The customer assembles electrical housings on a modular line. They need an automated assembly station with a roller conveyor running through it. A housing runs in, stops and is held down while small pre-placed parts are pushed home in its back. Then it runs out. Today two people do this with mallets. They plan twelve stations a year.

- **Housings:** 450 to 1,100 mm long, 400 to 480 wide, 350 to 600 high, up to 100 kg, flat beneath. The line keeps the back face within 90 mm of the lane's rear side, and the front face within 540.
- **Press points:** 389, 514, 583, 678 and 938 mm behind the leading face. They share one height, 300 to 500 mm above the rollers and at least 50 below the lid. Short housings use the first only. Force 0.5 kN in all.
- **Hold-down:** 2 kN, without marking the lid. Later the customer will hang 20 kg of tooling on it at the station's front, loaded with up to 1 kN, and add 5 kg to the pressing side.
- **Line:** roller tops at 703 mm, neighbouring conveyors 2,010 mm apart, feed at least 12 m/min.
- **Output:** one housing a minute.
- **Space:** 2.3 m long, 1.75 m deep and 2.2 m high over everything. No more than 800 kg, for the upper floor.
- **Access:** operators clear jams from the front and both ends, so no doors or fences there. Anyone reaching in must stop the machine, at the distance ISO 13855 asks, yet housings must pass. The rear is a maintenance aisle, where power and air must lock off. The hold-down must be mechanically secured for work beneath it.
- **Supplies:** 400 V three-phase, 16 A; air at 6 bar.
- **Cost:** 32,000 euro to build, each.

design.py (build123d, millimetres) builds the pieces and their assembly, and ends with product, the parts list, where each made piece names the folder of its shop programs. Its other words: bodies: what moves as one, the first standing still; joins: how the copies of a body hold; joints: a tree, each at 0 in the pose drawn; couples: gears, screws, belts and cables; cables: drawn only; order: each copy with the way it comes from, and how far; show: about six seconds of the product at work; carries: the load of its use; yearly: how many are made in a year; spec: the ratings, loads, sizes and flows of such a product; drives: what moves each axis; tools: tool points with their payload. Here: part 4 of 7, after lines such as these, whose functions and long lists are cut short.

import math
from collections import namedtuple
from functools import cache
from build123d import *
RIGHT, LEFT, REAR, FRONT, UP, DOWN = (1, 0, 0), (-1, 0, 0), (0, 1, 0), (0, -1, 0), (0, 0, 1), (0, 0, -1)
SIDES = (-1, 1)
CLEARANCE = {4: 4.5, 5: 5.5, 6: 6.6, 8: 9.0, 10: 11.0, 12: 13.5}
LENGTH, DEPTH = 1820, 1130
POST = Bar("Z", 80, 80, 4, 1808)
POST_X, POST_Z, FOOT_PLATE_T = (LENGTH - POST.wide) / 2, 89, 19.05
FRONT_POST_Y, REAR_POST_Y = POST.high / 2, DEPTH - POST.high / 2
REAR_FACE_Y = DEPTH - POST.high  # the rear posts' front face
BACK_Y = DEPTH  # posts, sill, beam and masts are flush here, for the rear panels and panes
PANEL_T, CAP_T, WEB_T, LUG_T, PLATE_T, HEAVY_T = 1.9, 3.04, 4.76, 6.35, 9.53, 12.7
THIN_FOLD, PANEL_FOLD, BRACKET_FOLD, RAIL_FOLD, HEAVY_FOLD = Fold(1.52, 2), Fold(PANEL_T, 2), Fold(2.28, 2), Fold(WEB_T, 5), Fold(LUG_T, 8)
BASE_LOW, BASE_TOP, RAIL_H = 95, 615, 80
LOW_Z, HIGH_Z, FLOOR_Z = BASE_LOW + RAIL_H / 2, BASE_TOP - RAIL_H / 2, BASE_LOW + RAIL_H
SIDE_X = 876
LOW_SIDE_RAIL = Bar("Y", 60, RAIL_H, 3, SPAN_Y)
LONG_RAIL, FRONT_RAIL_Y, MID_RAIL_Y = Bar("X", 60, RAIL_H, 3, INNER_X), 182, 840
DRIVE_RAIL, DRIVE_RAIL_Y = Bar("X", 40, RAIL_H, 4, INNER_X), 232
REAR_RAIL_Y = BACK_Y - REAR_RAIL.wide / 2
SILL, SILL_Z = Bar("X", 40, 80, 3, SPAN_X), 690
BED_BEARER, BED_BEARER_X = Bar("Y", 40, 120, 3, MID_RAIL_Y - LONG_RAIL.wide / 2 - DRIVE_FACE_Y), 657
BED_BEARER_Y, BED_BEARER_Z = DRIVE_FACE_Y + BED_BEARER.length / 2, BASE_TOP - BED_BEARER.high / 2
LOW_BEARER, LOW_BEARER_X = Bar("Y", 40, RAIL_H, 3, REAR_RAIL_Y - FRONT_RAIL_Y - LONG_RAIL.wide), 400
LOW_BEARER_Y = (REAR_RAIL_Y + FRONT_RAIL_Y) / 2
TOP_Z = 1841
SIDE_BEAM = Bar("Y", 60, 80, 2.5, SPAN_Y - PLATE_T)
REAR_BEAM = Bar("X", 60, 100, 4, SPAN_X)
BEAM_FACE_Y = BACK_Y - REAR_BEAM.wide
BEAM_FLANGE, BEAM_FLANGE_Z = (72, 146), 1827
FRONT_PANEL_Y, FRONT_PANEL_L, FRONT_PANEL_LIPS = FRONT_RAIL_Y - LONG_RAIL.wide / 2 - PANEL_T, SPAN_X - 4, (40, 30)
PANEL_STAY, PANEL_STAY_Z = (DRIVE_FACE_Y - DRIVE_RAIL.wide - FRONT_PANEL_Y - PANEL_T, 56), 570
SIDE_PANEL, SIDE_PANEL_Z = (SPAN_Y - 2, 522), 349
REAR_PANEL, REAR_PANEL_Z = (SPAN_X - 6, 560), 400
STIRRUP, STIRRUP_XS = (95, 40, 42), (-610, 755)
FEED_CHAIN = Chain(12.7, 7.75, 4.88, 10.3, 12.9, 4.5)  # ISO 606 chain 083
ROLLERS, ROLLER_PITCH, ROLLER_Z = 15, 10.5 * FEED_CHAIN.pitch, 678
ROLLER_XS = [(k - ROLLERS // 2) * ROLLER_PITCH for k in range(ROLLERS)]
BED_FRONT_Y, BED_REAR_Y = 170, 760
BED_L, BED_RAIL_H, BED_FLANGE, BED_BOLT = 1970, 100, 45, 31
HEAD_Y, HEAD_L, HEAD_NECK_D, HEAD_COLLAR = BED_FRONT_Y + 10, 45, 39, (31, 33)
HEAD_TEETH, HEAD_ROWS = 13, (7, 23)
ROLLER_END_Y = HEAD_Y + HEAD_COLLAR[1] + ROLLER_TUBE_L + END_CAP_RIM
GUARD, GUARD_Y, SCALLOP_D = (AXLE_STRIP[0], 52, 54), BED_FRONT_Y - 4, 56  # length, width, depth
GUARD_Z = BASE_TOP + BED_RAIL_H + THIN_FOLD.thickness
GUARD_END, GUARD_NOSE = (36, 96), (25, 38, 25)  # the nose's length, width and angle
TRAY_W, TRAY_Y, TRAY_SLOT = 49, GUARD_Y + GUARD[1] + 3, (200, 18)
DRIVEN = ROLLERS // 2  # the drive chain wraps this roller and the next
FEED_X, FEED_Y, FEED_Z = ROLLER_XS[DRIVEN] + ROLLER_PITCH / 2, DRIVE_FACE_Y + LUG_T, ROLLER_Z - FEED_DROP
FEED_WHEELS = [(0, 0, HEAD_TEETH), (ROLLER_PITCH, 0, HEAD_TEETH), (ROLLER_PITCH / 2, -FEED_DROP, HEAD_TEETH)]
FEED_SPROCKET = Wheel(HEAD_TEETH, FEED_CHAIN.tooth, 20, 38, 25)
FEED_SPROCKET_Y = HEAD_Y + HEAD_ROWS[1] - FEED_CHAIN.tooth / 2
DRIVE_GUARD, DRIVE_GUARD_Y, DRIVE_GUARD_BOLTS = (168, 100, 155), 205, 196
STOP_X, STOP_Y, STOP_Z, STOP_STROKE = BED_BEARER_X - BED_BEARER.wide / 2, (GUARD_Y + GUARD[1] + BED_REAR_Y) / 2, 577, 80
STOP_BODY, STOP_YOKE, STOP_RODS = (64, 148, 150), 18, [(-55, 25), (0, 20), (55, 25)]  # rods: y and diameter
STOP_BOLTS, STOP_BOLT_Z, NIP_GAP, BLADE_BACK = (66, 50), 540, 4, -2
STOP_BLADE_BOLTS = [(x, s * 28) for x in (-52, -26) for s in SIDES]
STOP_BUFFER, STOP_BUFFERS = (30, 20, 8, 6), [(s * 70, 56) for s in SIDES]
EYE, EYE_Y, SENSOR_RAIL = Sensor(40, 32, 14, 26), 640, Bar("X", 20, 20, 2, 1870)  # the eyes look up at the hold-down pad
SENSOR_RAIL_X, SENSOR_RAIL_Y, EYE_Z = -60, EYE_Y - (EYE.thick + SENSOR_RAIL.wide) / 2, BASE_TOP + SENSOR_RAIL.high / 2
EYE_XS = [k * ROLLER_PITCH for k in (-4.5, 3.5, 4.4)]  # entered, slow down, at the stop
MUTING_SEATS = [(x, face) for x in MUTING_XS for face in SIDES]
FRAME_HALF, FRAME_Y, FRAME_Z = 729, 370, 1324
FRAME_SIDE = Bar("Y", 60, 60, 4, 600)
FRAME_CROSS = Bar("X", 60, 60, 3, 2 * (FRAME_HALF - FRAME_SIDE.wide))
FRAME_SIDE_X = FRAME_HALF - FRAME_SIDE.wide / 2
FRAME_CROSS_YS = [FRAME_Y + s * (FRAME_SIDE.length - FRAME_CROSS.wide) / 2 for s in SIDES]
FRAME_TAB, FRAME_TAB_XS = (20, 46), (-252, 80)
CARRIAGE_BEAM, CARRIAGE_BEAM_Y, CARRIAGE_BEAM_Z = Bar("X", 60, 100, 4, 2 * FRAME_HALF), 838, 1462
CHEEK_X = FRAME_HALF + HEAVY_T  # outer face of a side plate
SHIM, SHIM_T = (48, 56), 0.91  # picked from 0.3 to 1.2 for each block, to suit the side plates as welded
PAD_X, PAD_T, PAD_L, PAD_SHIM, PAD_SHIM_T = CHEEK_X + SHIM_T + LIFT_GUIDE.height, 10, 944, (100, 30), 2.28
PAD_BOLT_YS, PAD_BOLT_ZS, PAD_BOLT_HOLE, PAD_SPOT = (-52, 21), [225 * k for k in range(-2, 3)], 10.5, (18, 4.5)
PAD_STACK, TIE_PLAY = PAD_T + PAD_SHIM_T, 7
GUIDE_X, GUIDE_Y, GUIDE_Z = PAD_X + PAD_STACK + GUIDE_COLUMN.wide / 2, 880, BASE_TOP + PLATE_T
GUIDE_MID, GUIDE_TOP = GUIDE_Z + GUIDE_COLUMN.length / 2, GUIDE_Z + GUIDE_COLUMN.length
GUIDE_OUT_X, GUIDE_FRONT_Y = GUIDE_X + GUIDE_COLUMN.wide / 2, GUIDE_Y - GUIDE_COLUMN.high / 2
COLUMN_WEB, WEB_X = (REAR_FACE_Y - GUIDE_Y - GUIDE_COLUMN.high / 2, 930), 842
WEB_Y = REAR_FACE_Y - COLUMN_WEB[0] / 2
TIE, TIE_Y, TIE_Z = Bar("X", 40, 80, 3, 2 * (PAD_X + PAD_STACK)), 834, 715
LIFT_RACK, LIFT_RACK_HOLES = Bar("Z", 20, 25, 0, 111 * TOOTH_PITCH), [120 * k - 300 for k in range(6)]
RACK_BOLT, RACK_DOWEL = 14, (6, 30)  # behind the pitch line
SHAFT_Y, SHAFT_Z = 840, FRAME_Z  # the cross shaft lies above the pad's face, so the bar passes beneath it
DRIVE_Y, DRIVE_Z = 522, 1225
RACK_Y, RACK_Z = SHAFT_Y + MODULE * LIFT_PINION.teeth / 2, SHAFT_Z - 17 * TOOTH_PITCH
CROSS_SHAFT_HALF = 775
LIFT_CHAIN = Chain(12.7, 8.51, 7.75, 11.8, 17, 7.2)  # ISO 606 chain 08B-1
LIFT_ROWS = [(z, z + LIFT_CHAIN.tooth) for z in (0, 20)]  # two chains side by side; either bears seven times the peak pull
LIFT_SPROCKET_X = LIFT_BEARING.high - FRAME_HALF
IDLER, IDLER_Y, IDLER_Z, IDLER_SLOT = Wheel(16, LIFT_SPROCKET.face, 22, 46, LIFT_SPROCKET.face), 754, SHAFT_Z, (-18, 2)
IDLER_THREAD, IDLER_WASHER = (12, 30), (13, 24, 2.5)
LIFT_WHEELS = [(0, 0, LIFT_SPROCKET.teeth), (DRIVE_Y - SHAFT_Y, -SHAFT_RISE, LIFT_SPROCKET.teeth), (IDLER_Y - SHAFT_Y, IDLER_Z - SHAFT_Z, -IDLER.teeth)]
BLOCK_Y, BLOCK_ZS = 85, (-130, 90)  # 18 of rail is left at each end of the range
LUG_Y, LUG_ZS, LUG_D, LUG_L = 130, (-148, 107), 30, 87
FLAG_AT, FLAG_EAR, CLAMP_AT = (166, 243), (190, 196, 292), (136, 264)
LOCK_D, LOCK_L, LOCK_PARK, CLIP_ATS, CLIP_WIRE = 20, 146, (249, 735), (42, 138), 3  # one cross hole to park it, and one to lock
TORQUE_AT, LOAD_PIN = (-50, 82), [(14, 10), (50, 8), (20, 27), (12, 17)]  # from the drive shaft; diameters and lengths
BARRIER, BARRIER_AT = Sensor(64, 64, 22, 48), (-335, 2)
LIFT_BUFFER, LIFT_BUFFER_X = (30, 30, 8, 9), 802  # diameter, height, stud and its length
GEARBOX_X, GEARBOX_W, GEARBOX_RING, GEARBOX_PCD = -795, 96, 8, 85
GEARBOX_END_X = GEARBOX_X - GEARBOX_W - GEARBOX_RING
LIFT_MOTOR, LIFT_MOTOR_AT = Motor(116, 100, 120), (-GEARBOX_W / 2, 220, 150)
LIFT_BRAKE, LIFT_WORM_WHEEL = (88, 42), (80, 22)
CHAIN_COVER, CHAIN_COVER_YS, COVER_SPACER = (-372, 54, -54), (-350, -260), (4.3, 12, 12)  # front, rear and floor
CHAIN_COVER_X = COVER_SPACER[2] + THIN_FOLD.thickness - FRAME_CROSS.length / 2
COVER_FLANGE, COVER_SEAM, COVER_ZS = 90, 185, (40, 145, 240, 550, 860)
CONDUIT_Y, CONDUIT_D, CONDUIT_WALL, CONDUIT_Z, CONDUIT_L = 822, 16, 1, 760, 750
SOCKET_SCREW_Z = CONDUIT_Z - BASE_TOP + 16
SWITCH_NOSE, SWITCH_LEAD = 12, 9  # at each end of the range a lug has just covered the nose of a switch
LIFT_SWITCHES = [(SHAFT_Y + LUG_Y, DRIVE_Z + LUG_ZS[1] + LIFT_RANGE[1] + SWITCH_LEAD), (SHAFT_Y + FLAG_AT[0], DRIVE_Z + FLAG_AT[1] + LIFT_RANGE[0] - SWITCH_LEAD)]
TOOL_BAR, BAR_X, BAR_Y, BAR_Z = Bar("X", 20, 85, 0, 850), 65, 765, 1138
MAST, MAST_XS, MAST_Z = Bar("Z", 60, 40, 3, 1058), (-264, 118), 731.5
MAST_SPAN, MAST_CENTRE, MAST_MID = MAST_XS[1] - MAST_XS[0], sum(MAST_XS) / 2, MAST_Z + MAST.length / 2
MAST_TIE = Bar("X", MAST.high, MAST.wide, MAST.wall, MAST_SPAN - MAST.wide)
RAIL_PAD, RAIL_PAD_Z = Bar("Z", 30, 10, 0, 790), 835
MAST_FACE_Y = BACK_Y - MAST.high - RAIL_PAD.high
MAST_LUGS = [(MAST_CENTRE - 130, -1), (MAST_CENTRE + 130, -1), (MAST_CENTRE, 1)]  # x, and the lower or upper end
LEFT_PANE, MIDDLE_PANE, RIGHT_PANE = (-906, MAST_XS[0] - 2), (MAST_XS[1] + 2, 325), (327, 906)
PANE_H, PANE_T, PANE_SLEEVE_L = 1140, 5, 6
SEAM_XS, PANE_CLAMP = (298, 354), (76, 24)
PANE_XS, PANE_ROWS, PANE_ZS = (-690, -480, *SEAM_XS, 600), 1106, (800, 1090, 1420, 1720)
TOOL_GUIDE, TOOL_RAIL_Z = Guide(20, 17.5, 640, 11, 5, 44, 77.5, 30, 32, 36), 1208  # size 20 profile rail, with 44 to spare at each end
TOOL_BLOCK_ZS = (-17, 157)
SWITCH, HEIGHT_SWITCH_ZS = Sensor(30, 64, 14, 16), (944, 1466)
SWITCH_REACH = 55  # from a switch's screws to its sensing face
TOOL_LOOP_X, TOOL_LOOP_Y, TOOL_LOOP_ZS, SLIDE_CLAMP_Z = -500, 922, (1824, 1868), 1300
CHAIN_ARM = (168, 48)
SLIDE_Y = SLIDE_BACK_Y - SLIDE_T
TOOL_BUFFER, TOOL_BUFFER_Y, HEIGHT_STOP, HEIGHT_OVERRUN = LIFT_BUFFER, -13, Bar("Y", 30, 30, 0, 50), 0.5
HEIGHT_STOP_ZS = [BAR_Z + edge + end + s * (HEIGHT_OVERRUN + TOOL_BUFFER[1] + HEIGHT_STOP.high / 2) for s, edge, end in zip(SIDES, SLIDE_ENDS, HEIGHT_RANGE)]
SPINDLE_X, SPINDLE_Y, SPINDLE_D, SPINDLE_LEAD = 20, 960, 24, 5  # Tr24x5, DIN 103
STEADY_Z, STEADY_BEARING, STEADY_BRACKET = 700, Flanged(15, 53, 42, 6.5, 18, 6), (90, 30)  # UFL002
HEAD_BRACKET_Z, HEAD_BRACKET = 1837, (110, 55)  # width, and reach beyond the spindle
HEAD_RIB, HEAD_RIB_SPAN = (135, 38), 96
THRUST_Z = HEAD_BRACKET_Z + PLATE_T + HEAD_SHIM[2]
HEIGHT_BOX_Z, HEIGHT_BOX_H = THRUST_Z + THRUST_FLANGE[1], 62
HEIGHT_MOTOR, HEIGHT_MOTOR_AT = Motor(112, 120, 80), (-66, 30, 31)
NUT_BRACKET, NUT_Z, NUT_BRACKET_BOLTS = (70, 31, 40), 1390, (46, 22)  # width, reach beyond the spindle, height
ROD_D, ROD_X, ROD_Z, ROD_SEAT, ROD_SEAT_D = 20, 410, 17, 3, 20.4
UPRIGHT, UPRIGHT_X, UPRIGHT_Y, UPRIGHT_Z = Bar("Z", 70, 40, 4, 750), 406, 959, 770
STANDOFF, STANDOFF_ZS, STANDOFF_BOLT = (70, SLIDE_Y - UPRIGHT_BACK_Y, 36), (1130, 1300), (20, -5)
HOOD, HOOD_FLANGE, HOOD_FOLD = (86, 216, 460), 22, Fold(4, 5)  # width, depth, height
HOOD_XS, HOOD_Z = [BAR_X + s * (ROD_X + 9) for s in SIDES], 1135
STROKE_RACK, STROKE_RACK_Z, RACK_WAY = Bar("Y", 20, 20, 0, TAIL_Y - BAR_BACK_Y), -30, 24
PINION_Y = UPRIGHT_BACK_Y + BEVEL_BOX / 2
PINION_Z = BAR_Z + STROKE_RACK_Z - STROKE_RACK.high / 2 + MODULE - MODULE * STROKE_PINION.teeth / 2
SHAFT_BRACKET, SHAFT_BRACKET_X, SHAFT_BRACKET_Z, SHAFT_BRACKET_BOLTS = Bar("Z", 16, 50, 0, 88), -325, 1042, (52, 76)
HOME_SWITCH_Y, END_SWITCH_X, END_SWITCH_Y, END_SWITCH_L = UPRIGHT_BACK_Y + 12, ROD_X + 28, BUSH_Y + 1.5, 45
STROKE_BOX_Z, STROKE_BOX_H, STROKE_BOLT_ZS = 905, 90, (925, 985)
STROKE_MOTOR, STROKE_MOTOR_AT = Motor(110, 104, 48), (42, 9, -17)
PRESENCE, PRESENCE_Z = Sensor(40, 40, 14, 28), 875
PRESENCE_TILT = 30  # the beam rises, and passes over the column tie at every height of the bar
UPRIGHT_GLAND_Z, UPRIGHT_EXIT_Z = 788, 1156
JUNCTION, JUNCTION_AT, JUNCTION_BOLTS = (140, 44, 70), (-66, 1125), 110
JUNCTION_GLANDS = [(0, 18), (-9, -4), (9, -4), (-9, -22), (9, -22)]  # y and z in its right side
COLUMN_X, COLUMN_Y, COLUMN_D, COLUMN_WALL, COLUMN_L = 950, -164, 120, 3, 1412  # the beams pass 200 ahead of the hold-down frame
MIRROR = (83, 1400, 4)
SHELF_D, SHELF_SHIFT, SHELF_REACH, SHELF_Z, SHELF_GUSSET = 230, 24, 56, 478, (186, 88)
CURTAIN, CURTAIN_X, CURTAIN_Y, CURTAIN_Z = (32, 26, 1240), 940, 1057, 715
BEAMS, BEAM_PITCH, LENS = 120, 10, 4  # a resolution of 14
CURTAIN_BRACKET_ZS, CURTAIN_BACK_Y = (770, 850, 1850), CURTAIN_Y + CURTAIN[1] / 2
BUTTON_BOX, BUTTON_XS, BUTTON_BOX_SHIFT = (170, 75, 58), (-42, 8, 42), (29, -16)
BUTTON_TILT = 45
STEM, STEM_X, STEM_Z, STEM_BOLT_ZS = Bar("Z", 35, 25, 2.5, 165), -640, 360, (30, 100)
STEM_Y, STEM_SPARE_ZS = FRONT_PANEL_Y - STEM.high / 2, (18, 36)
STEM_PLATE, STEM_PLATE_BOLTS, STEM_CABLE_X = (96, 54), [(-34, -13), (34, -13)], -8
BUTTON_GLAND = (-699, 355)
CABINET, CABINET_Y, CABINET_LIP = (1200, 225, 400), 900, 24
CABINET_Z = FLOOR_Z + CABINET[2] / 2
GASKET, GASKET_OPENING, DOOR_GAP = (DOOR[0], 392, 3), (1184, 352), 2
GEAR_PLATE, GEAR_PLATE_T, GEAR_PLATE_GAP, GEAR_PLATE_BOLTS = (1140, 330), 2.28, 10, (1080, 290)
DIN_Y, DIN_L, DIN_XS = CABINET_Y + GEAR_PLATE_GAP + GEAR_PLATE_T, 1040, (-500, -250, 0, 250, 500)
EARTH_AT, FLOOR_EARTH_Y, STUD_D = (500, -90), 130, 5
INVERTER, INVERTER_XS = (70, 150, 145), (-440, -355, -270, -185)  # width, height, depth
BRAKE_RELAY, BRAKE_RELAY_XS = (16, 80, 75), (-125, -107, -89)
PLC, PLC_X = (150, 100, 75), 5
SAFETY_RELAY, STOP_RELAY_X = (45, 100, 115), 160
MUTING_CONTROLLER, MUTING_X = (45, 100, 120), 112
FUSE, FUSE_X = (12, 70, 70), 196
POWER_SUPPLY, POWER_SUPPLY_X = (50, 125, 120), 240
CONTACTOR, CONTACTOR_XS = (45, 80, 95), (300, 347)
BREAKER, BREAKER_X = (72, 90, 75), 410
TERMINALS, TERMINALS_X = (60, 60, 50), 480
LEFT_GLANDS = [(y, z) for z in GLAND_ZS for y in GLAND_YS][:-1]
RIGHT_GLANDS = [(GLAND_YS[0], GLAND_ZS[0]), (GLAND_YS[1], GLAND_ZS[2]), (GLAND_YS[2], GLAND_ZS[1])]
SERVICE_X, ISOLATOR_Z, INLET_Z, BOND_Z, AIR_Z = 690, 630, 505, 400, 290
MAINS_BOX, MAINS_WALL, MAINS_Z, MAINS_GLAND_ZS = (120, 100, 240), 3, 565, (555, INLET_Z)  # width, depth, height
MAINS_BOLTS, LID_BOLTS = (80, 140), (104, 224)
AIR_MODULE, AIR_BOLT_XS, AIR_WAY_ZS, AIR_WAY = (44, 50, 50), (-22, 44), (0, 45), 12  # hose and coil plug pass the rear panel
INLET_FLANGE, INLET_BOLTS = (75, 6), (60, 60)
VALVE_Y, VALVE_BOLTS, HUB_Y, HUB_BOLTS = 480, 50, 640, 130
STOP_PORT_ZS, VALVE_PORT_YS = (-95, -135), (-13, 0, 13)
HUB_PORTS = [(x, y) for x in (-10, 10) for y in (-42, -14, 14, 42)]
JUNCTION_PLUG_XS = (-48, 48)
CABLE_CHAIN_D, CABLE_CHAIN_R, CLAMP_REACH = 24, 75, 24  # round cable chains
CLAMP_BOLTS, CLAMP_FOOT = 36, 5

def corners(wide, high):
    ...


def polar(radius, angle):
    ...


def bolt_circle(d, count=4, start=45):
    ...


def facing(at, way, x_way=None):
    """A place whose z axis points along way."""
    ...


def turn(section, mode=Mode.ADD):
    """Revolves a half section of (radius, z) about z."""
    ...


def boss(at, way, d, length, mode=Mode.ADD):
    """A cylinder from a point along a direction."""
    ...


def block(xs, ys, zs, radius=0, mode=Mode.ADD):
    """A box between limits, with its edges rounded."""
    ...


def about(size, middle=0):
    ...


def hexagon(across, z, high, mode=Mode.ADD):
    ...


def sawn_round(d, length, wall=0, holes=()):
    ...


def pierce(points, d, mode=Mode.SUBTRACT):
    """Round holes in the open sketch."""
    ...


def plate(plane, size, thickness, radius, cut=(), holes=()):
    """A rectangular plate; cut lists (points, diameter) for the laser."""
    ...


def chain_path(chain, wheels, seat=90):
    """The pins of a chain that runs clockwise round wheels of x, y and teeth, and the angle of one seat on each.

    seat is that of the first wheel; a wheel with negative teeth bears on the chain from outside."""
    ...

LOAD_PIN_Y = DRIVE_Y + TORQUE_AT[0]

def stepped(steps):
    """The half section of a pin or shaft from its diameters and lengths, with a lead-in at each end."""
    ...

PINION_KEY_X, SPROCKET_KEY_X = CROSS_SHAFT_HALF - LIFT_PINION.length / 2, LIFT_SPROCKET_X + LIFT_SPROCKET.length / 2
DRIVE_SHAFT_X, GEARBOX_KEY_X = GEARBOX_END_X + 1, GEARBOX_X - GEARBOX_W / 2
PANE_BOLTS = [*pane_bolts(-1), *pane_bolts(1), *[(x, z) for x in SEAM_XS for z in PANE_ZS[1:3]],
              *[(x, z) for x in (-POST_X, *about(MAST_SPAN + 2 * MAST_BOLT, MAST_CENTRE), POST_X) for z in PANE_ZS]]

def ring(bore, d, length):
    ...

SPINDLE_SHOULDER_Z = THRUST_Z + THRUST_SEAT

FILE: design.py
def make_stop_yoke():
    thick, wide, high = STOP_BODY
    with BuildPart() as piece:
        block((2 - thick, -2), about(wide - 2), (2, STOP_YOKE), 1)
        for y, d in STOP_RODS:
            boss((-thick / 2, y, 2), DOWN, d, high - 2)
        for x, y in STOP_BLADE_BOLTS:
            boss((x, y, STOP_YOKE), DOWN, 8, 16, Mode.SUBTRACT)
    return piece.part


def make_stop_valve():
    with BuildPart() as piece:
        block(about(26), about(70), (0, 24), 2)
        for y in VALVE_PORT_YS:
            boss((0, y, 24), UP, 11, 12)
        for y in about(VALVE_BOLTS):
            boss((0, y, 0), UP, CLEARANCE[4], 24, Mode.SUBTRACT)
    return piece.part


def make_solenoid():
    """The valve's coil, with its plug on top."""
    with BuildPart() as piece:
        block(about(22), (35, 70), (2, 34), 2)
        block(about(16), about(16, 55), (30, 52), 2)
    return piece.part


def make_air_service_unit():
    """On the rear panel. From the right: lockable shut-off valve, filter regulator with its gauge, and dump valve with its coil."""
    wide, deep, high = AIR_MODULE
    with BuildPart() as piece:
        block(about(3 * wide), (0, deep), about(high), 3)
        boss((wide, deep / 2, high / 2), UP, 34, 12)
        block(about(8, wide), about(34, deep / 2), (high / 2 + 10, high / 2 + 30), 2)
        boss((wide - 4, deep / 2, high / 2 + 21), RIGHT, 7, 8, Mode.SUBTRACT)
        boss((0, deep / 2, high / 2), UP, 34, 45)
        add(facing((0, deep / 2, -high / 2), DOWN) * turn([(0, 0), (19, 0), (19, 70), (6, 82), (6, 92), (0, 92)], Mode.PRIVATE))
        boss((0, deep, 0), REAR, 40, 16)
        block(about(30, -wide), (2, deep - 8), (high / 2 - 2, high / 2 + 40), 2)
        for z in AIR_WAY_ZS:
            boss((-wide, 2, z), FRONT, AIR_WAY, 16)
        boss((1.5 * wide, deep / 2, 0), LEFT, 16, 16, Mode.SUBTRACT)
        for x in AIR_BOLT_XS:
            boss((x, 0, 0), REAR, 5, 12, Mode.SUBTRACT)
    return piece.part


def make_air_inlet():
    with BuildPart() as piece:
        turn([(3, -14), (8, -14), (8, 0), (6, 0), (6, 14), (4.5, 16), (6, 18), (5, 26), (3, 26)])
        hexagon(20, 0, 6)
        Hole(3.1)
    return piece.part


# ---------------------------------------------------------------- sensors and switchgear
def sensor(size, shift=0, radius=2):
    """A housing on z = 0, shifted along y from its two screws."""
    block(about(size.wide), about(size.high, shift), (0, size.thick), radius)
    for x in about(size.screws):
        boss((x, 0, 0), UP, CLEARANCE[4], size.thick, Mode.SUBTRACT)


def make_photo_eye():
    with BuildPart() as piece:
        sensor(EYE, 8)
        for x in about(14):
            boss((x, EYE.high / 2 + 8, EYE.thick / 2), REAR, 9, 1)
    return piece.part


def make_muting_sensor():
    return make_photo_eye()


def make_proximity_switch():
    with BuildPart() as piece:
        sensor(SWITCH, SWITCH_REACH - SWITCH.high / 2, 1)
    return piece.part


def make_light_barrier():
    with BuildPart() as piece:
        sensor(BARRIER, radius=4)
        boss((0, 0, BARRIER.thick), UP, 36, 5)
    return piece.part


def make_presence_sensor():
    with BuildPart() as piece:
        sensor(PRESENCE)
        boss((0, 0, PRESENCE.thick - 5), (0, *polar(1, 90 - PRESENCE_TILT)), 14, 14)
    return piece.part


def make_reflector():
    return sawn_round(50, 3)


def make_lift_switch():
    """The threaded nose points down from the housing; two nuts set it 2 mm off the lug."""
    with BuildPart() as piece:
        boss((0, 0, 7), DOWN, SWITCH_NOSE, 23)
        hexagon(30, 7, 6)
        turn([(0, 13), (18, 13), (18, 28), (15, 28), (15, 32), (18, 32), (18, 44), (16, 46), (0, 46)])
    return piece.part


def make_end_switch():
    """A threaded barrel with its sensing face on z = 0."""
    with BuildPart() as piece:
        turn(stepped([(SWITCH_NOSE, END_SWITCH_L)]))
    return piece.part


def make_conduit_socket():
    """A hexagon key from above screws it into the side rail, and a set screw holds the conduit."""
    top = CONDUIT_Z - BASE_TOP
    with BuildPart() as piece:
        turn([(0, -8), (9.5, -8), (10, -7), (10, 0), (12, 0), (12, top + 8), (14, top + 8), (14, top + 24), (CONDUIT_D / 2, top + 28), (CONDUIT_D / 2, top), (0, top)])
        boss((0, 0, -8), UP, 11.8, top + 8, Mode.SUBTRACT)
        hexagon(12, top - 15, 15, Mode.SUBTRACT)
        boss((0, 0, SOCKET_SCREW_Z), LEFT, 4, 14, Mode.SUBTRACT)
    return piece.part


def make_conduit_clip():
    """About the conduit; its tail lies on the guide column."""
    face, tail = SIDE_X - GUIDE_OUT_X, GUIDE_Y - CONDUIT_Y
    with BuildPart() as piece:
        boss((0, 0, -7), UP, CONDUIT_D + 4, 14)
        block((0, face), about(4), about(14))
        block((face - 2, face), (0, tail + 8), about(14))
        Hole(CONDUIT_D / 2)
        boss((face, tail, 0), LEFT, 5, 2, Mode.SUBTRACT)
    return piece.part


def make_cable_clamp():
    """Holds the end of a cable chain along y."""
    with BuildPart() as piece:
        block(about(CABLE_CHAIN_D + 8), about(24), (0, CLAMP_REACH + CABLE_CHAIN_D / 2 + 4), 2)
        block(about(14), about(CLAMP_BOLTS + 12), (0, CLAMP_FOOT))
        for y in about(CLAMP_BOLTS):
            boss((0, y, 0), UP, 5, CLAMP_FOOT, Mode.SUBTRACT)
        boss((0, -12, CLAMP_REACH), REAR, CABLE_CHAIN_D + 0.4, 24, Mode.SUBTRACT)
    return piece.part


def make_cable_gland():
    with BuildPart() as piece:
        turn([(0, -9), (8, -9), (8, 0), (8, 6), (10.5, 6), (10.5, 17), (8, 22), (0, 22)])
        hexagon(20, 0, 4)
        Hole(5.2)
    return piece.part


def make_junction_box():
    """On the slide's face, reaching to the front."""
    wide, deep, high = JUNCTION
    with BuildPart() as piece:
        block(about(wide), (-deep, 0), about(high), 4)
        for x in JUNCTION_PLUG_XS:
            add(Pos(x, -deep / 2, high / 2) * turn([(0, 0), (17, 0), (17, 24), (10, 26), (10, 42), (0, 42)], Mode.PRIVATE))
        for y, z in JUNCTION_GLANDS[1:]:
            boss((wide / 2, y - deep / 2, z), RIGHT, 14, 12)
        boss((wide / 2, -deep / 2, JUNCTION_GLANDS[0][1]), LEFT, 16, 10, Mode.SUBTRACT)
        for x in about(JUNCTION_BOLTS):
            boss((x, 0, 0), FRONT, 5, 12, Mode.SUBTRACT)
    return piece.part


def make_sensor_hub():
    with BuildPart() as piece:
        block(about(40), about(HUB_BOLTS + 16), (0, 24), 3)
        for x, y in HUB_PORTS:
            boss((x, y, 24), UP, 14, 26)
        for y in about(HUB_BOLTS):
            boss((0, y, 0), UP, CLEARANCE[4], 24, Mode.SUBTRACT)
    return piece.part

def make_curtain_housing():
    """The yellow profile, with a lens opening for each beam in its front."""
    wide, deep, long = CURTAIN
    with BuildPart() as piece:
        with BuildSketch(Plane.XY.offset(8)):
            RectangleRounded(wide, deep, 3)
            with Locations((0, -4)):
                Rectangle(wide - 8, deep - 11, mode=Mode.SUBTRACT)
        extrude(amount=long - 16)
        with BuildSketch(Plane.XZ.offset(deep / 2)):
            with Locations((0, long / 2)), GridLocations(0, BEAM_PITCH, 1, BEAMS):
                Rectangle(LENS, LENS)
        extrude(amount=-2, mode=Mode.SUBTRACT)
        for z in CURTAIN_BRACKET_ZS:
            boss((0, deep / 2, z - CURTAIN_Z), FRONT, 4, 9, Mode.SUBTRACT)
    return piece.part


def make_curtain_optics():
    """The black lens carrier with both end caps."""
    wide, deep, long = CURTAIN
    with BuildPart() as piece:
        block(about(wide - 8), about(deep - 11, -4), (4, long - 4))
        for z in (0, long - 8):
            block(about(wide + 1), about(deep + 1), (z, z + 8), 2)
    return piece.part


def make_mirror():
    with BuildPart() as piece:
        block((0, MIRROR[2]), about(MIRROR[0]), about(MIRROR[1]))
    return piece.part


def make_button_box():
    """On its back, with a cable bush beneath and three 22.5 mm holes to IEC 60947-5-1 in its face."""
    wide, deep, high = BUTTON_BOX
    with BuildPart() as piece:
        block(about(wide), about(deep), (0, high), 4)
        block(about(wide - 6), about(deep - 6), (11, high - 4), mode=Mode.SUBTRACT)
        for x in BUTTON_XS:
            boss((x, 0, high), DOWN, 22.5, 4, Mode.SUBTRACT)
        with Locations((-BUTTON_BOX_SHIFT[0], -BUTTON_BOX_SHIFT[1])):
            boss((0, -4, 0), DOWN, 17, 3)
            boss((0, -4, -3), UP, 13, 14, Mode.SUBTRACT)
            for x, y in STEM_PLATE_BOLTS:
                boss((x, y, 0), UP, 4, 11, Mode.SUBTRACT)
    return piece.part


BUTTON_BODY = [(0, -30), (10, -30), (10, -8), (11.25, -8), (11.25, 0), (14.5, 0)]


def make_emergency_stop():
    with BuildPart() as piece:
        turn([*BUTTON_BODY, (14.5, 8), (10, 10), (10, 16), (20, 16), (20, 28), (0, 28)])
        fillet(piece.edges().sort_by(Axis.Z)[-1], 8)
    return piece.part


def make_stop_button():
    with BuildPart() as piece:
        turn([*BUTTON_BODY, (14.5, 7), (13, 9), (11, 9), (11, 12), (0, 12)])
        fillet(piece.edges().sort_by(Axis.Z)[-1], 2)
    return piece.part


def make_reset_button():
    return make_stop_button()


def make_mains_box():
    """On the rear panel, open to the rear; it shuts in the terminals of the inlet and the main switch."""
    wide, deep, high = MAINS_BOX
    with BuildPart() as piece:
        with BuildSketch(Plane.XZ):
            RectangleRounded(wide, high, 6)
            pierce(corners(*MAINS_BOLTS), 6)
            pierce([(0, z - MAINS_Z) for z in MAINS_GLAND_ZS], 17)
        extrude(amount=-deep)
        with BuildSketch(Plane.XZ.offset(-deep)):
            Rectangle(wide - 2 * MAINS_WALL, high - 2 * MAINS_WALL)
            with Locations(*corners(*LID_BOLTS)):
                Rectangle(12, 12, mode=Mode.SUBTRACT)
        extrude(amount=deep - MAINS_WALL, mode=Mode.SUBTRACT)
        for x, z in corners(*LID_BOLTS):
            boss((x, deep, z), FRONT, 4, 12, Mode.SUBTRACT)
    return piece.part


def make_mains_lid():
    with BuildPart() as piece:
        with BuildSketch(Plane.XZ):
            RectangleRounded(MAINS_BOX[0], MAINS_BOX[2], 6)
            pierce(corners(*LID_BOLTS), CLEARANCE[4])
            with Locations((0, INLET_Z - MAINS_Z)):
                pierce([(0, 0)], 50.5)
                pierce(corners(*INLET_BOLTS), CLEARANCE[5])
            with Locations((0, ISOLATOR_Z - MAINS_Z)):  # the notch of IEC 60947-5-1 keeps the switch from turning
                pierce([(0, 0)], 22.5)
                Rectangle(3.2, 12.9, align=(Align.CENTER, Align.MIN), mode=Mode.SUBTRACT)
        extrude(amount=-MAINS_WALL)
    return piece.part


def make_isolator():
    """The switch lies behind the lid at z = 0; its bush and lockable handle stand out."""
    with BuildPart() as piece:
        block(about(60), about(70), (-70, 0), 4)
        boss((0, 0, 0), UP, 22, 12)
        block(about(2.8), (-12.5, 0), (0, PANEL_T - 0.2))
        block(about(8), about(20), (12, 36), 2)
        boss((-4, 0, 28), RIGHT, 7, 8, Mode.SUBTRACT)
    return piece.part


def make_mains_inlet():
    """IEC 60309, 16 A, five pins; the flange bears on z = 0."""
    with BuildPart() as piece:
        add(plate(Plane.XY, 2 * INLET_FLANGE[:1], INLET_FLANGE[1], 6, [(corners(*INLET_BOLTS), CLEARANCE[5])]))
        turn([(0, -30), (22, -30), (22, -12), (24.5, -12), (24.5, 0), (31, 0), (31, 46), (28, 46), (28, 9), (0, 9)])
        for x, y in bolt_circle(26.5, 5, 270):
            boss((x, y, 9), UP, 5, 34)
    return piece.part


def make_standoff():
    return ring(5, 7.1, GEAR_PLATE_GAP)


def make_clinch_nut():
    with BuildPart() as piece:
        turn([(2.5, -0.9), (3.2, -0.9), (3.2, 0), (4.35, 0), (4.35, 2), (2.5, 2)])
    return piece.part


def make_din_rail():
    """EN 60715, 35 x 7.5."""
    half = [(0, 13.5), (6.5, 13.5), (6.5, 17.5), (7.5, 17.5), (7.5, 12.5), (1, 12.5)]
    with BuildPart() as piece:
        with BuildSketch(Plane.YZ):
            Polygon(*half, *[(y, -z) for y, z in half[::-1]], align=None)
        extrude(amount=DIN_L / 2, both=True)
        for x in DIN_XS:
            boss((x, 0, 0), REAR, 6.2, 1, Mode.SUBTRACT)
    return piece.part


RAIL_CATCH = [(4, -18), (6.4, -16.9), (6.4, -17.5), (7.5, -17.5)]


def device(size, vents=False):
    """A housing that clips over the rail's lips, with a row of terminals on its upper and lower shoulder."""
    wide, high, deep = size
    with BuildPart() as piece:
        block(about(wide), (4, deep - 18), about(high))
        block(about(wide), (4, deep), about(high - 36))
        with BuildSketch(Plane.YZ):
            Polygon(*RAIL_CATCH, *[(y, -z) for y, z in RAIL_CATCH[::-1]], align=None)
            with Locations((7, -16.75), (4, -19.75)):
                Rectangle(20, 1.5, align=(Align.MIN, Align.CENTER))
        extrude(amount=wide, both=True, mode=Mode.SUBTRACT)
        block(about(0.7 * wide), (deep - 1, deep), about(high / 5, high / 12), mode=Mode.SUBTRACT)
        with BuildSketch(Plane.XZ.offset(18 - deep)):
            with GridLocations(11, high - 18, wide // 11, 2):
                Rectangle(6, 6)
        extrude(amount=5, mode=Mode.SUBTRACT)
        if vents:
            with Locations((0, 26, 0)), GridLocations(9, 0, wide // 9, 1):
                Box(5, 26, high, mode=Mode.SUBTRACT)
    return piece.part


def make_inverter():
    return device(INVERTER, True)


def make_brake_relay():
    return device(BRAKE_RELAY)


def make_plc():
    return device(PLC)


def make_safety_relay():
    return device(SAFETY_RELAY)


def make_muting_controller():
    return device(MUTING_CONTROLLER)


def make_fuse_terminal():
    return device(FUSE)


def make_power_supply():
    return device(POWER_SUPPLY, True)


def make_contactor():
    return device(CONTACTOR)


def make_breaker():
    return device(BREAKER)


def make_terminal_block():
    return device(TERMINALS)


# ================================================================ places
FLIP, TURN = Rot(0, 180, 0), Rot(0, 0, 180)
POST_SPOTS = [(s * POST_X, y) for y in (FRONT_POST_Y, REAR_POST_Y) for s in SIDES]
STIRRUP_SPOTS = [(x, y) for y in (FRONT_RAIL_Y, REAR_RAIL_Y) for x in STIRRUP_XS]
STIRRUP_Z = BASE_LOW - STIRRUP[2]
ROLLER_ENDS = [facing((x, y, ROLLER_Z), way, UP) for x in ROLLER_XS for y, way in ((HEAD_Y, REAR), (ROLLER_END_Y, FRONT))]
LOOPS = [k for k in range(ROLLERS - 1) if k != DRIVEN]
FEED_SEAT = polar(1, chain_path(FEED_CHAIN, FEED_WHEELS)[1][2])
FEED_SHAFT = facing((FEED_X, FEED_SPROCKET_Y, FEED_Z), REAR, (FEED_SEAT[0], 0, FEED_SEAT[1]))
DRIVE_KEY_WAY, IDLER_WAY = [(0, *polar(1, chain_path(LIFT_CHAIN, LIFT_WHEELS, 0)[1][k] % (360 / LIFT_WHEELS[k][2]))) for k in (1, 2)]
PARKED_PIN = facing((LOCK_PARK[0], TIE_Y - TIE.wide / 2, LOCK_PARK[1] - 0.25), REAR, DOWN)
LIFT_MOTOR_TAIL = Pos(GEARBOX_X, DRIVE_Y, DRIVE_Z + LIFT_MOTOR.length) * Pos(LIFT_MOTOR_AT)
HEIGHT_MOTOR_TAIL = Pos(SPINDLE_X - HEIGHT_MOTOR.length, SPINDLE_Y, HEIGHT_BOX_Z) * facing(HEIGHT_MOTOR_AT, LEFT)
STROKE_MOTOR_TAIL = Pos(UPRIGHT_X + STROKE_MOTOR.length, PINION_Y, STROKE_BOX_Z) * facing(STROKE_MOTOR_AT, RIGHT)
ROD_XS, BUSH_Z = about(2 * ROD_X, BAR_X), BAR_Z + ROD_Z
END_SWITCH_SEAT = facing((BAR_X + END_SWITCH_X, SLIDE_Y, BAR_Z + STROKE_RACK_Z), FRONT)
BAR_FACE_Y = BAR_Y - TOOL_BAR.wide / 2
STEM_TOP = Pos(STEM_X, STEM_Y, STEM_Z + STEM.length) * Rot(BUTTON_TILT, 0, 0)
BUTTON_BASE = STEM_TOP * Pos(*BUTTON_BOX_SHIFT, CAP_T)
SHEET, DOOR_Y, PANEL_BACK_Y = THIN_FOLD.thickness, CABINET_Y + CABINET[1], BACK_Y + PANEL_T
DOOR_FACE_Y, LID_Y = DOOR_Y + DOOR_GAP, PANEL_BACK_Y + MAINS_BOX[1]
GLANDS = [  # each with the wall that it passes
    *[(facing((s * (CABINET[0] / 2 + SHEET), CABINET_Y + y, CABINET_Z + z), (s, 0, 0)), SHEET) for s, row in zip(SIDES, (LEFT_GLANDS, RIGHT_GLANDS)) for y, z in row],
    *[(facing((UPRIGHT_X + s * UPRIGHT.wide / 2, UPRIGHT_Y, UPRIGHT_GLAND_Z), (s, 0, 0)), UPRIGHT.wall) for s in SIDES],
    (facing((BUTTON_GLAND[0], FRONT_PANEL_Y, BUTTON_GLAND[1]), FRONT), PANEL_T),
    *[(facing((SERVICE_X, BACK_Y, z), FRONT), PANEL_T + MAINS_WALL) for z in MAINS_GLAND_ZS]]
EARTH_SEATS = [  # on the mounting plate, the cabinet's floor, its door, the rear panel and the frame, each with the sheet that its stud passes
    (facing((EARTH_AT[0], DIN_Y, CABINET_Z + EARTH_AT[1]), REAR, UP), GEAR_PLATE_T),
    (facing((EARTH_AT[0], CABINET_Y + FLOOR_EARTH_Y, FLOOR_Z + SHEET), UP, FRONT), SHEET),
    (facing((EARTH_AT[0], DOOR_FACE_Y, CABINET_Z + EARTH_AT[1]), FRONT, DOWN), SHEET),
    (facing((SERVICE_X, BACK_Y, BOND_Z), FRONT, UP), PANEL_T),
    (Pos(SERVICE_X - 25, REAR_RAIL_Y, FLOOR_Z), 0)]


def on_shaft(x, way=RIGHT):
    """On the cross shaft, with the keys to the rear."""
    return facing((x, SHAFT_Y, SHAFT_Z), way)


def on_drive_shaft(x, way=RIGHT):
    """Turned so that its sprocket takes the chains."""
    return facing((x, DRIVE_Y, DRIVE_Z), way, DRIVE_KEY_WAY)


def on_spindle(z):
    return Pos(SPINDLE_X, SPINDLE_Y, z)


def on_stroke_drive(z):
    return Pos(UPRIGHT_X, PINION_Y, z)


def on_stroke_shaft(x):
    """With the keys beneath."""
    return facing((x, PINION_Y, PINION_Z), LEFT, DOWN)


def on_columns(z):
    return [Pos(s * COLUMN_X, COLUMN_Y, z) * Rot(0, 0, 90 + 45 * s) for s in SIDES]


def on_mains_lid(z):
    return facing((SERVICE_X, LID_Y + MAINS_WALL, z), REAR)


def on_rail(*xs):
    return [Pos(x, DIN_Y, CABINET_Z) for x in xs]


def behind(place, wall):
    return place * Pos(0, 0, -wall) * FLIP


def left_and_right(x, y, z):
    """A piece drawn for the right side, and the same turned over on the left."""
    return [Pos(-x, y, z) * FLIP, Pos(x, y, z)]


def on_sensor_rail(x, face=1):
    """Looking up, on the rail's rear face or on its front one (-1)."""
    return facing((x, SENSOR_RAIL_Y + face * SENSOR_RAIL.wide / 2, EYE_Z), (0, face, 0), (-face, 0, 0))


PLACES = {
    # frame
    "Left rear post": [Pos(-POST_X, REAR_POST_Y, POST_Z)],
    "Right rear post": [Pos(POST_X, REAR_POST_Y, POST_Z) * TURN],
    "Front post": [Pos(s * POST_X, FRONT_POST_Y, POST_Z) for s in SIDES],
    "Post plug": [Pos(x, y, POST_Z + POST.length) for x, y in POST_SPOTS],
    "Foot plate": [Pos(x, y, POST_Z - FOOT_PLATE_T) for x, y in POST_SPOTS],
    "Low side rail": [Pos(s * SIDE_X, DEPTH / 2, LOW_Z) for s in SIDES],
    "Top side rail": [Pos(s * SIDE_X, DEPTH / 2, HIGH_Z) for s in SIDES],
    "Long rail": [Pos(0, FRONT_RAIL_Y, LOW_Z), Pos(0, MID_RAIL_Y, HIGH_Z)],
    "Drive rail": [Pos(0, DRIVE_RAIL_Y, HIGH_Z)],
    "Rear rail": [Pos(0, REAR_RAIL_Y, LOW_Z)],
    "Sill": [Pos(0, BACK_Y - SILL.wide / 2, SILL_Z)],
    "Bed bearer": [Pos(s * BED_BEARER_X, BED_BEARER_Y, BED_BEARER_Z) for s in SIDES],
    "Low bearer": [Pos(s * LOW_BEARER_X, LOW_BEARER_Y, LOW_Z) for s in SIDES],
    "Front beam": [Pos(0, FRONT_POST_Y, TOP_Z)],
    "Side beam": [Pos(s * POST_X, POST.high + SIDE_BEAM.length / 2, TOP_Z) for s in SIDES],
    "Rear beam": [Pos(0, BACK_Y - REAR_BEAM.wide / 2, TOP_Z)],
    "Beam flange": [Pos(s * POST_X, REAR_FACE_Y, BEAM_FLANGE_Z) for s in SIDES],
    "Side panel": [Pos(s * (SIDE_X + LOW_SIDE_RAIL.wide / 2), DEPTH / 2, SIDE_PANEL_Z) * Rot(0, 0, 90 - 90 * s) for s in SIDES],
    "Front panel": [Pos(0, FRONT_PANEL_Y, BASE_TOP)],
    "Panel stay": [Pos(x - CAP_T / 2, FRONT_PANEL_Y + PANEL_T + PANEL_STAY[0] / 2, PANEL_STAY_Z) for x in (STEM_X, *about(DRIVE_GUARD_BOLTS, FEED_X))],
    "Rear panel": [Pos(0, BACK_Y, REAR_PANEL_Z)],
    "Stirrup": [Pos(x, y, STIRRUP_Z) for x, y in STIRRUP_SPOTS],
    "Guide column": [Pos(-GUIDE_X, GUIDE_Y, GUIDE_Z) * TURN, Pos(GUIDE_X, GUIDE_Y, GUIDE_Z)],
    "Column plate": [place for z in (GUIDE_Z - PLATE_T / 2, GUIDE_TOP + PLATE_T / 2) for place in left_and_right(GUIDE_X, GUIDE_Y, z)],
    "Left guide pad": [facing((-PAD_X - PAD_T, GUIDE_Y, GUIDE_MID), RIGHT, DOWN)],
    "Right guide pad": [facing((PAD_X + PAD_T, GUIDE_Y, GUIDE_MID), LEFT, UP)],
    "Pad shim": [facing((s * (PAD_X + PAD_STACK), GUIDE_Y + sum(PAD_BOLT_YS) / 2, GUIDE_MID + z), (-s, 0, 0)) for s in SIDES for z in PAD_BOLT_ZS],
    "Column web": [Pos(x, WEB_Y, GUIDE_MID) for x in (-WEB_X - WEB_T, WEB_X)],
    "Column tie": [Pos(0, TIE_Y, TIE_Z)],
    "Head bracket": [on_spindle(HEAD_BRACKET_Z)],
    "Head rib": [Pos(x, BEAM_FACE_Y, HEAD_BRACKET_Z) for x in about(HEAD_RIB_SPAN, SPINDLE_X)],
    "Cable arm": [Pos(TOOL_LOOP_X + CLAMP_REACH, BEAM_FACE_Y - CHAIN_ARM[0] / 2, TOOL_LOOP_ZS[0])],
    "Steady bracket": [on_spindle(STEADY_Z)],
    "Shelf": [Pos(-COLUMN_X, COLUMN_Y, SHELF_Z + HEAVY_T / 2), Pos(COLUMN_X, COLUMN_Y, SHELF_Z + HEAVY_T / 2) * FLIP],
    "Shelf gusset": [Pos(s * SIDE_X, 0, SHELF_Z) for s in SIDES],
    "Foot pad": [Pos(x, y, 0) * Rot(0, 0, 180 * (y > DEPTH / 2)) for x, y in POST_SPOTS],
    "Foot stem": [Pos(x, y, 0) for x, y in POST_SPOTS],
    "Foot nut": [Pos(x, y, POST_Z - FOOT_PLATE_T) * FLIP for x, y in POST_SPOTS],
    "Inner foot pad": [Pos(x, y, 0) * Rot(0, 0, 180 * (y < DEPTH / 2)) for x, y in STIRRUP_SPOTS],
    "Inner foot stem": [Pos(x, y, 0) for x, y in STIRRUP_SPOTS],
    "Inner foot nut": [Pos(x, y, STIRRUP_Z) * side for side in (FLIP, Pos(0, 0, LUG_T)) for x, y in STIRRUP_SPOTS],
    # roller bed
    "Front bed rail": [Pos(0, BED_FRONT_Y, BASE_TOP)],
    "Rear bed rail": [Pos(0, BED_REAR_Y, BASE_TOP)],
    "Axle strip": [Pos(0, BED_FRONT_Y, BASE_TOP + BED_RAIL_H)],
    "Roller axle": [facing((x, BED_REAR_Y, ROLLER_Z), FRONT, UP) for x in ROLLER_XS],
    "Roller tube": [facing((x, HEAD_Y + HEAD_COLLAR[1], ROLLER_Z), REAR) for x in ROLLER_XS],
    "Sprocket head": [facing((x, HEAD_Y, ROLLER_Z), REAR, UP if k % 2 else DOWN) for k, x in enumerate(ROLLER_XS)],
    "Roller cap": ROLLER_ENDS[1::2],
    "Roller bearing outer": ROLLER_ENDS,
    "Roller bearing inner": ROLLER_ENDS,
    "Chain loop": [facing((ROLLER_XS[k], HEAD_Y + HEAD_ROWS[k % 2], ROLLER_Z), FRONT if k % 2 else REAR) for k in LOOPS],
    "Feed chain": [facing((ROLLER_XS[DRIVEN], HEAD_Y + HEAD_ROWS[1], ROLLER_Z), FRONT)],
    "Chain guard": [Pos(0, GUARD_Y, GUARD_Z)],
    "Chain tray": [Pos(0, TRAY_Y, BASE_TOP)],
    "Guard end": left_and_right(GUARD[0] / 2 - SHEET, GUARD_Y + 30.5, GUARD_Z - SHEET - GUARD_END[1] / 2),
    "Guard nose": [Pos(-GUARD[0] / 2, GUARD_Y + GUARD[1], GUARD_Z - SHEET)],
    "Drive guard": [Pos(FEED_X, DRIVE_GUARD_Y, BASE_TOP - RAIL_H)],
    "Motor plate": [Pos(FEED_X, FEED_Y, FEED_Z)],
    "Feed gearmotor": [Pos(FEED_X, FEED_Y, FEED_Z)],
    "Feed output": [FEED_SHAFT],
    "Feed key": [FEED_SHAFT * Pos(0, 0, FEED_SPROCKET.length / 2)],
    "Feed sprocket": [FEED_SHAFT],
    "Stop cylinder": [Pos(STOP_X, STOP_Y, STOP_Z)],
    "Stop yoke": [Pos(STOP_X, STOP_Y, STOP_Z)],
    "Stop blade": [Pos(STOP_X, STOP_Y, STOP_Z + STOP_YOKE)],
    "Stop buffer": [facing((STOP_X + BLADE_BACK - LUG_T, STOP_Y + y, STOP_Z + STOP_YOKE + z), LEFT) for y, z in STOP_BUFFERS],
    "Stop valve": [Pos(LOW_BEARER_X, VALVE_Y, FLOOR_Z)],
    "Solenoid": [Pos(LOW_BEARER_X, VALVE_Y, FLOOR_Z)],
    "Sensor rail": [Pos(SENSOR_RAIL_X, SENSOR_RAIL_Y, EYE_Z)],
    "Photo eye": [on_sensor_rail(x) for x in EYE_XS],
    "Muting sensor": [on_sensor_rail(*seat) for seat in MUTING_SEATS],
    # lift
    "Lift rail": [facing((s * PAD_X, SHAFT_Y + BLOCK_Y, GUIDE_MID), (-s, 0, 0)) for s in SIDES],
    "Lift block": [facing((s * PAD_X, SHAFT_Y + BLOCK_Y, DRIVE_Z + z), (-s, 0, 0)) for s in SIDES for z in BLOCK_ZS],
    "Block shim": [facing((s * (CHEEK_X + SHIM_T), SHAFT_Y + BLOCK_Y, DRIVE_Z + z), (-s, 0, 0)) for s in SIDES for z in BLOCK_ZS],
    "Lift rack": [Pos(s * (PAD_X - LIFT_RACK.wide / 2), RACK_Y, RACK_Z) for s in SIDES],
    "Rack dowel": [facing((s * (PAD_X - LIFT_RACK.wide), RACK_Y + RACK_BOLT, RACK_Z), (s, 0, 0)) for s in SIDES],
    "Lift buffer": [facing((s * LIFT_BUFFER_X, SHAFT_Y + LUG_Y, z), way) for s in SIDES for z, way in ((GUIDE_Z, UP), (GUIDE_TOP, DOWN))],
    "Lift switch": [facing((-WEB_X - WEB_T, y, z), LEFT) for y, z in LIFT_SWITCHES],
    "Carriage beam": [Pos(0, CARRIAGE_BEAM_Y, CARRIAGE_BEAM_Z)],
    "Left side plate": [Pos(-CHEEK_X, SHAFT_Y, DRIVE_Z)],
    "Right side plate": [Pos(FRAME_HALF, SHAFT_Y, DRIVE_Z)],
    "Frame side": [Pos(-FRAME_SIDE_X, FRAME_Y, FRAME_Z), Pos(FRAME_SIDE_X, FRAME_Y, FRAME_Z)],
    "Frame cross": [Pos(0, y, FRAME_Z) * Rot(90, 0, 0) for y in FRAME_CROSS_YS],
    "Frame tab": [Pos(x, FRAME_CROSS_YS[1] - FRAME_CROSS.wide / 2, FRAME_Z) for x in FRAME_TAB_XS],
    "Sloping arm": [Pos(s * FRAME_SIDE_X, CARRIAGE_BEAM_Y - CARRIAGE_BEAM.wide / 2, FRAME_Z + FRAME_SIDE.high / 2) for s in SIDES],
    "Hold-down pad": [Pos(0, FRAME_CROSS_YS[1], FRAME_Z - FRAME_CROSS.high / 2) * FLIP],
    "Tube plug": [facing((s * FRAME_SIDE_X, FRAME_Y + e * FRAME_SIDE.length / 2, FRAME_Z), (0, e, 0)) for s in SIDES for e in SIDES],
    "Stop lug": [*[facing((s * CHEEK_X, SHAFT_Y + LUG_Y, DRIVE_Z + z), (s, 0, 0)) for s in SIDES for z in LUG_ZS],
                 facing((-CHEEK_X, SHAFT_Y + FLAG_AT[0], DRIVE_Z + FLAG_AT[1]), LEFT)],
    "Cross shaft": [on_shaft(0)],
    "Drive shaft": [on_drive_shaft(DRIVE_SHAFT_X)],
    "Lift pinion": [on_shaft(s * CROSS_SHAFT_HALF, (-s, 0, 0)) for s in SIDES],
    "Lift sprocket": [on_shaft(LIFT_SPROCKET_X), on_drive_shaft(LIFT_SPROCKET_X)],
    "Lift key": [on_shaft(s * PINION_KEY_X) for s in SIDES],
    "Sprocket key": [on_shaft(SPROCKET_KEY_X), on_drive_shaft(SPROCKET_KEY_X)],
    "Gearbox key": [on_drive_shaft(GEARBOX_KEY_X)],
    "Lift chain": [on_shaft(LIFT_SPROCKET_X + sum(row) / 2) for row in LIFT_ROWS],
    "Idler sprocket": [facing((LIFT_SPROCKET_X, IDLER_Y, IDLER_Z), RIGHT, IDLER_WAY)],
    "Idler stud": [facing((-FRAME_HALF - IDLER_THREAD[1], IDLER_Y, IDLER_Z), RIGHT)],
    "Idler washer": [facing((-CHEEK_X, IDLER_Y, IDLER_Z), LEFT)],
    "Idler nut": [facing((-CHEEK_X - IDLER_WASHER[2], IDLER_Y, IDLER_Z), LEFT)],
    "Lift bearing flange": [on_shaft(s * FRAME_HALF, (-s, 0, 0)) for s in SIDES],
    "Drive bearing housing": [facing((LIFT_SPROCKET_X - 1, DRIVE_Y, DRIVE_Z), LEFT)],
    "Drive bearing sleeve": [on_drive_shaft(LIFT_SPROCKET_X, LEFT)],
    "Lift gearmotor": [Pos(GEARBOX_X, DRIVE_Y, DRIVE_Z)],
    "Lift output": [on_drive_shaft(GEARBOX_END_X)],
    "Lift seal": [on_drive_shaft(GEARBOX_END_X + 1)],
    "Lift cowl": [LIFT_MOTOR_TAIL],
    "Lift brake": [LIFT_MOTOR_TAIL],
    "Lift encoder": [LIFT_MOTOR_TAIL * Pos(0, 0, LIFT_BRAKE[1])],
    "Shaft cap": [on_drive_shaft(GEARBOX_END_X, LEFT)],
    "Torque arm": [Pos(GEARBOX_X, DRIVE_Y, DRIVE_Z)],
    "Load pin": [facing((LOAD_PIN[0][1] - CHEEK_X, LOAD_PIN_Y, DRIVE_Z + TORQUE_AT[1]), LEFT)],
    "Torque bush": [facing((GEARBOX_X + 0.5, DRIVE_Y + TORQUE_AT[0], DRIVE_Z + TORQUE_AT[1]), RIGHT)],
    "Lift chain cover": [Pos(CHAIN_COVER_X, SHAFT_Y, DRIVE_Z)],
    "Cover spacer": [facing((-FRAME_CROSS.length / 2, SHAFT_Y + y, FRAME_Z), RIGHT) for y in CHAIN_COVER_YS],
    "Light barrier": [facing((FRAME_HALF, SHAFT_Y + BARRIER_AT[0], DRIVE_Z + BARRIER_AT[1]), LEFT)],
    "Reflector": [facing((CHAIN_COVER_X, SHAFT_Y + BARRIER_AT[0], DRIVE_Z + BARRIER_AT[1]), RIGHT)],
    "Service pin": [PARKED_PIN],
    "Pin knob": [PARKED_PIN * FLIP],
    "Pin clip": [PARKED_PIN * Pos(0, 0, CLIP_ATS[0])],
    "Column cover": [Pos(GUIDE_OUT_X, GUIDE_FRONT_Y, GUIDE_Z)],
    "Column skirt": [Pos(GUIDE_OUT_X, GUIDE_FRONT_Y, GUIDE_Z)],
    "Conduit socket": [Pos(-SIDE_X, CONDUIT_Y, BASE_TOP)],
    "Conduit": [Pos(-SIDE_X, CONDUIT_Y, CONDUIT_Z)],
    "Conduit clip": [Pos(-SIDE_X, CONDUIT_Y, GUIDE_Z + COVER_ZS[-1])],
    # tool unit
    "Left mast": [Pos(MAST_XS[0], BACK_Y - MAST.high / 2, MAST_Z)],
    "Right mast": [Pos(MAST_XS[1], BACK_Y - MAST.high / 2, MAST_Z)],
    "Mast tie": [Pos(MAST_CENTRE, BACK_Y - MAST.high / 2, z) for z in about(MAST.length - MAST_TIE.high, MAST_MID)],
    "Rail pad": [Pos(x, MAST_FACE_Y + RAIL_PAD.high / 2, RAIL_PAD_Z) for x in MAST_XS],
    "Mast lug": [Pos(x, BACK_Y + LUG_T, MAST_MID + e * MAST.length / 2) * Rot(0, 90 + 90 * e, 0) for x, e in MAST_LUGS],
    "Mast panel": [Pos(MAST_CENTRE, BACK_Y + SHEET, MAST_MID)],
    "Left pane": [Pos(sum(LEFT_PANE) / 2, BACK_Y, MAST_MID)],
    "Rear pane": [Pos(sum(MIDDLE_PANE) / 2, BACK_Y, MAST_MID)],
    "Right pane": [Pos(sum(RIGHT_PANE) / 2, BACK_Y, MAST_MID)],

    "Pane clamp": [Pos(sum(SEAM_XS) / 2, BACK_Y, z) for z in PANE_ZS[1:3]],
    "Pane sleeve": [facing((x, BACK_Y, z), REAR) for x, z in PANE_BOLTS],
    "Tail hood": [Pos(x, BACK_Y + PANE_T, HOOD_Z) for x in HOOD_XS],
    "Hood cap": [facing((x, BACK_Y + PANE_T + HOOD[1] / 2, HOOD_Z + e * HOOD[2] / 2), (0, 0, e)) for x in HOOD_XS for e in SIDES],
    "Tool rail": [facing((x, MAST_FACE_Y, TOOL_RAIL_Z), FRONT) for x in MAST_XS],
    "Tool block": [facing((x, MAST_FACE_Y, BAR_Z + z), FRONT) for x in MAST_XS for z in TOOL_BLOCK_ZS],
    "Height stop": [Pos(MAST_XS[1], MAST_FACE_Y - HEIGHT_STOP.length / 2, z) * Rot(0, 90 + 90 * s, 0) for s, z in zip(SIDES, HEIGHT_STOP_ZS)],
    "Proximity switch": [*[facing((MAST_XS[0] - MAST.wide / 2, BACK_Y - MAST.high / 2, z), LEFT, DOWN) for z in HEIGHT_SWITCH_ZS],
                         facing((UPRIGHT_X - STANDOFF[0] / 2, HOME_SWITCH_Y, STANDOFF_ZS[0] + STANDOFF_BOLT[1]), LEFT, DOWN)],
    "End switch": [END_SWITCH_SEAT * Pos(0, 0, SLIDE_Y - END_SWITCH_Y)],
    "Steady bearing flange": [on_spindle(STEADY_Z + PLATE_T) * TURN, facing((SHAFT_BRACKET_X + SHAFT_BRACKET.wide / 2, PINION_Y, PINION_Z), RIGHT, UP)],
    "Lead screw": [on_spindle(SPINDLE_SHOULDER_Z)],
    "Lead nut": [on_spindle(NUT_Z)],
    "Nut bracket": [on_spindle(NUT_Z)],
    "Thrust housing": [on_spindle(THRUST_Z)],
    "Thrust bearing outer": [on_spindle(SPINDLE_SHOULDER_Z)],
    "Thrust bearing inner": [on_spindle(SPINDLE_SHOULDER_Z)],
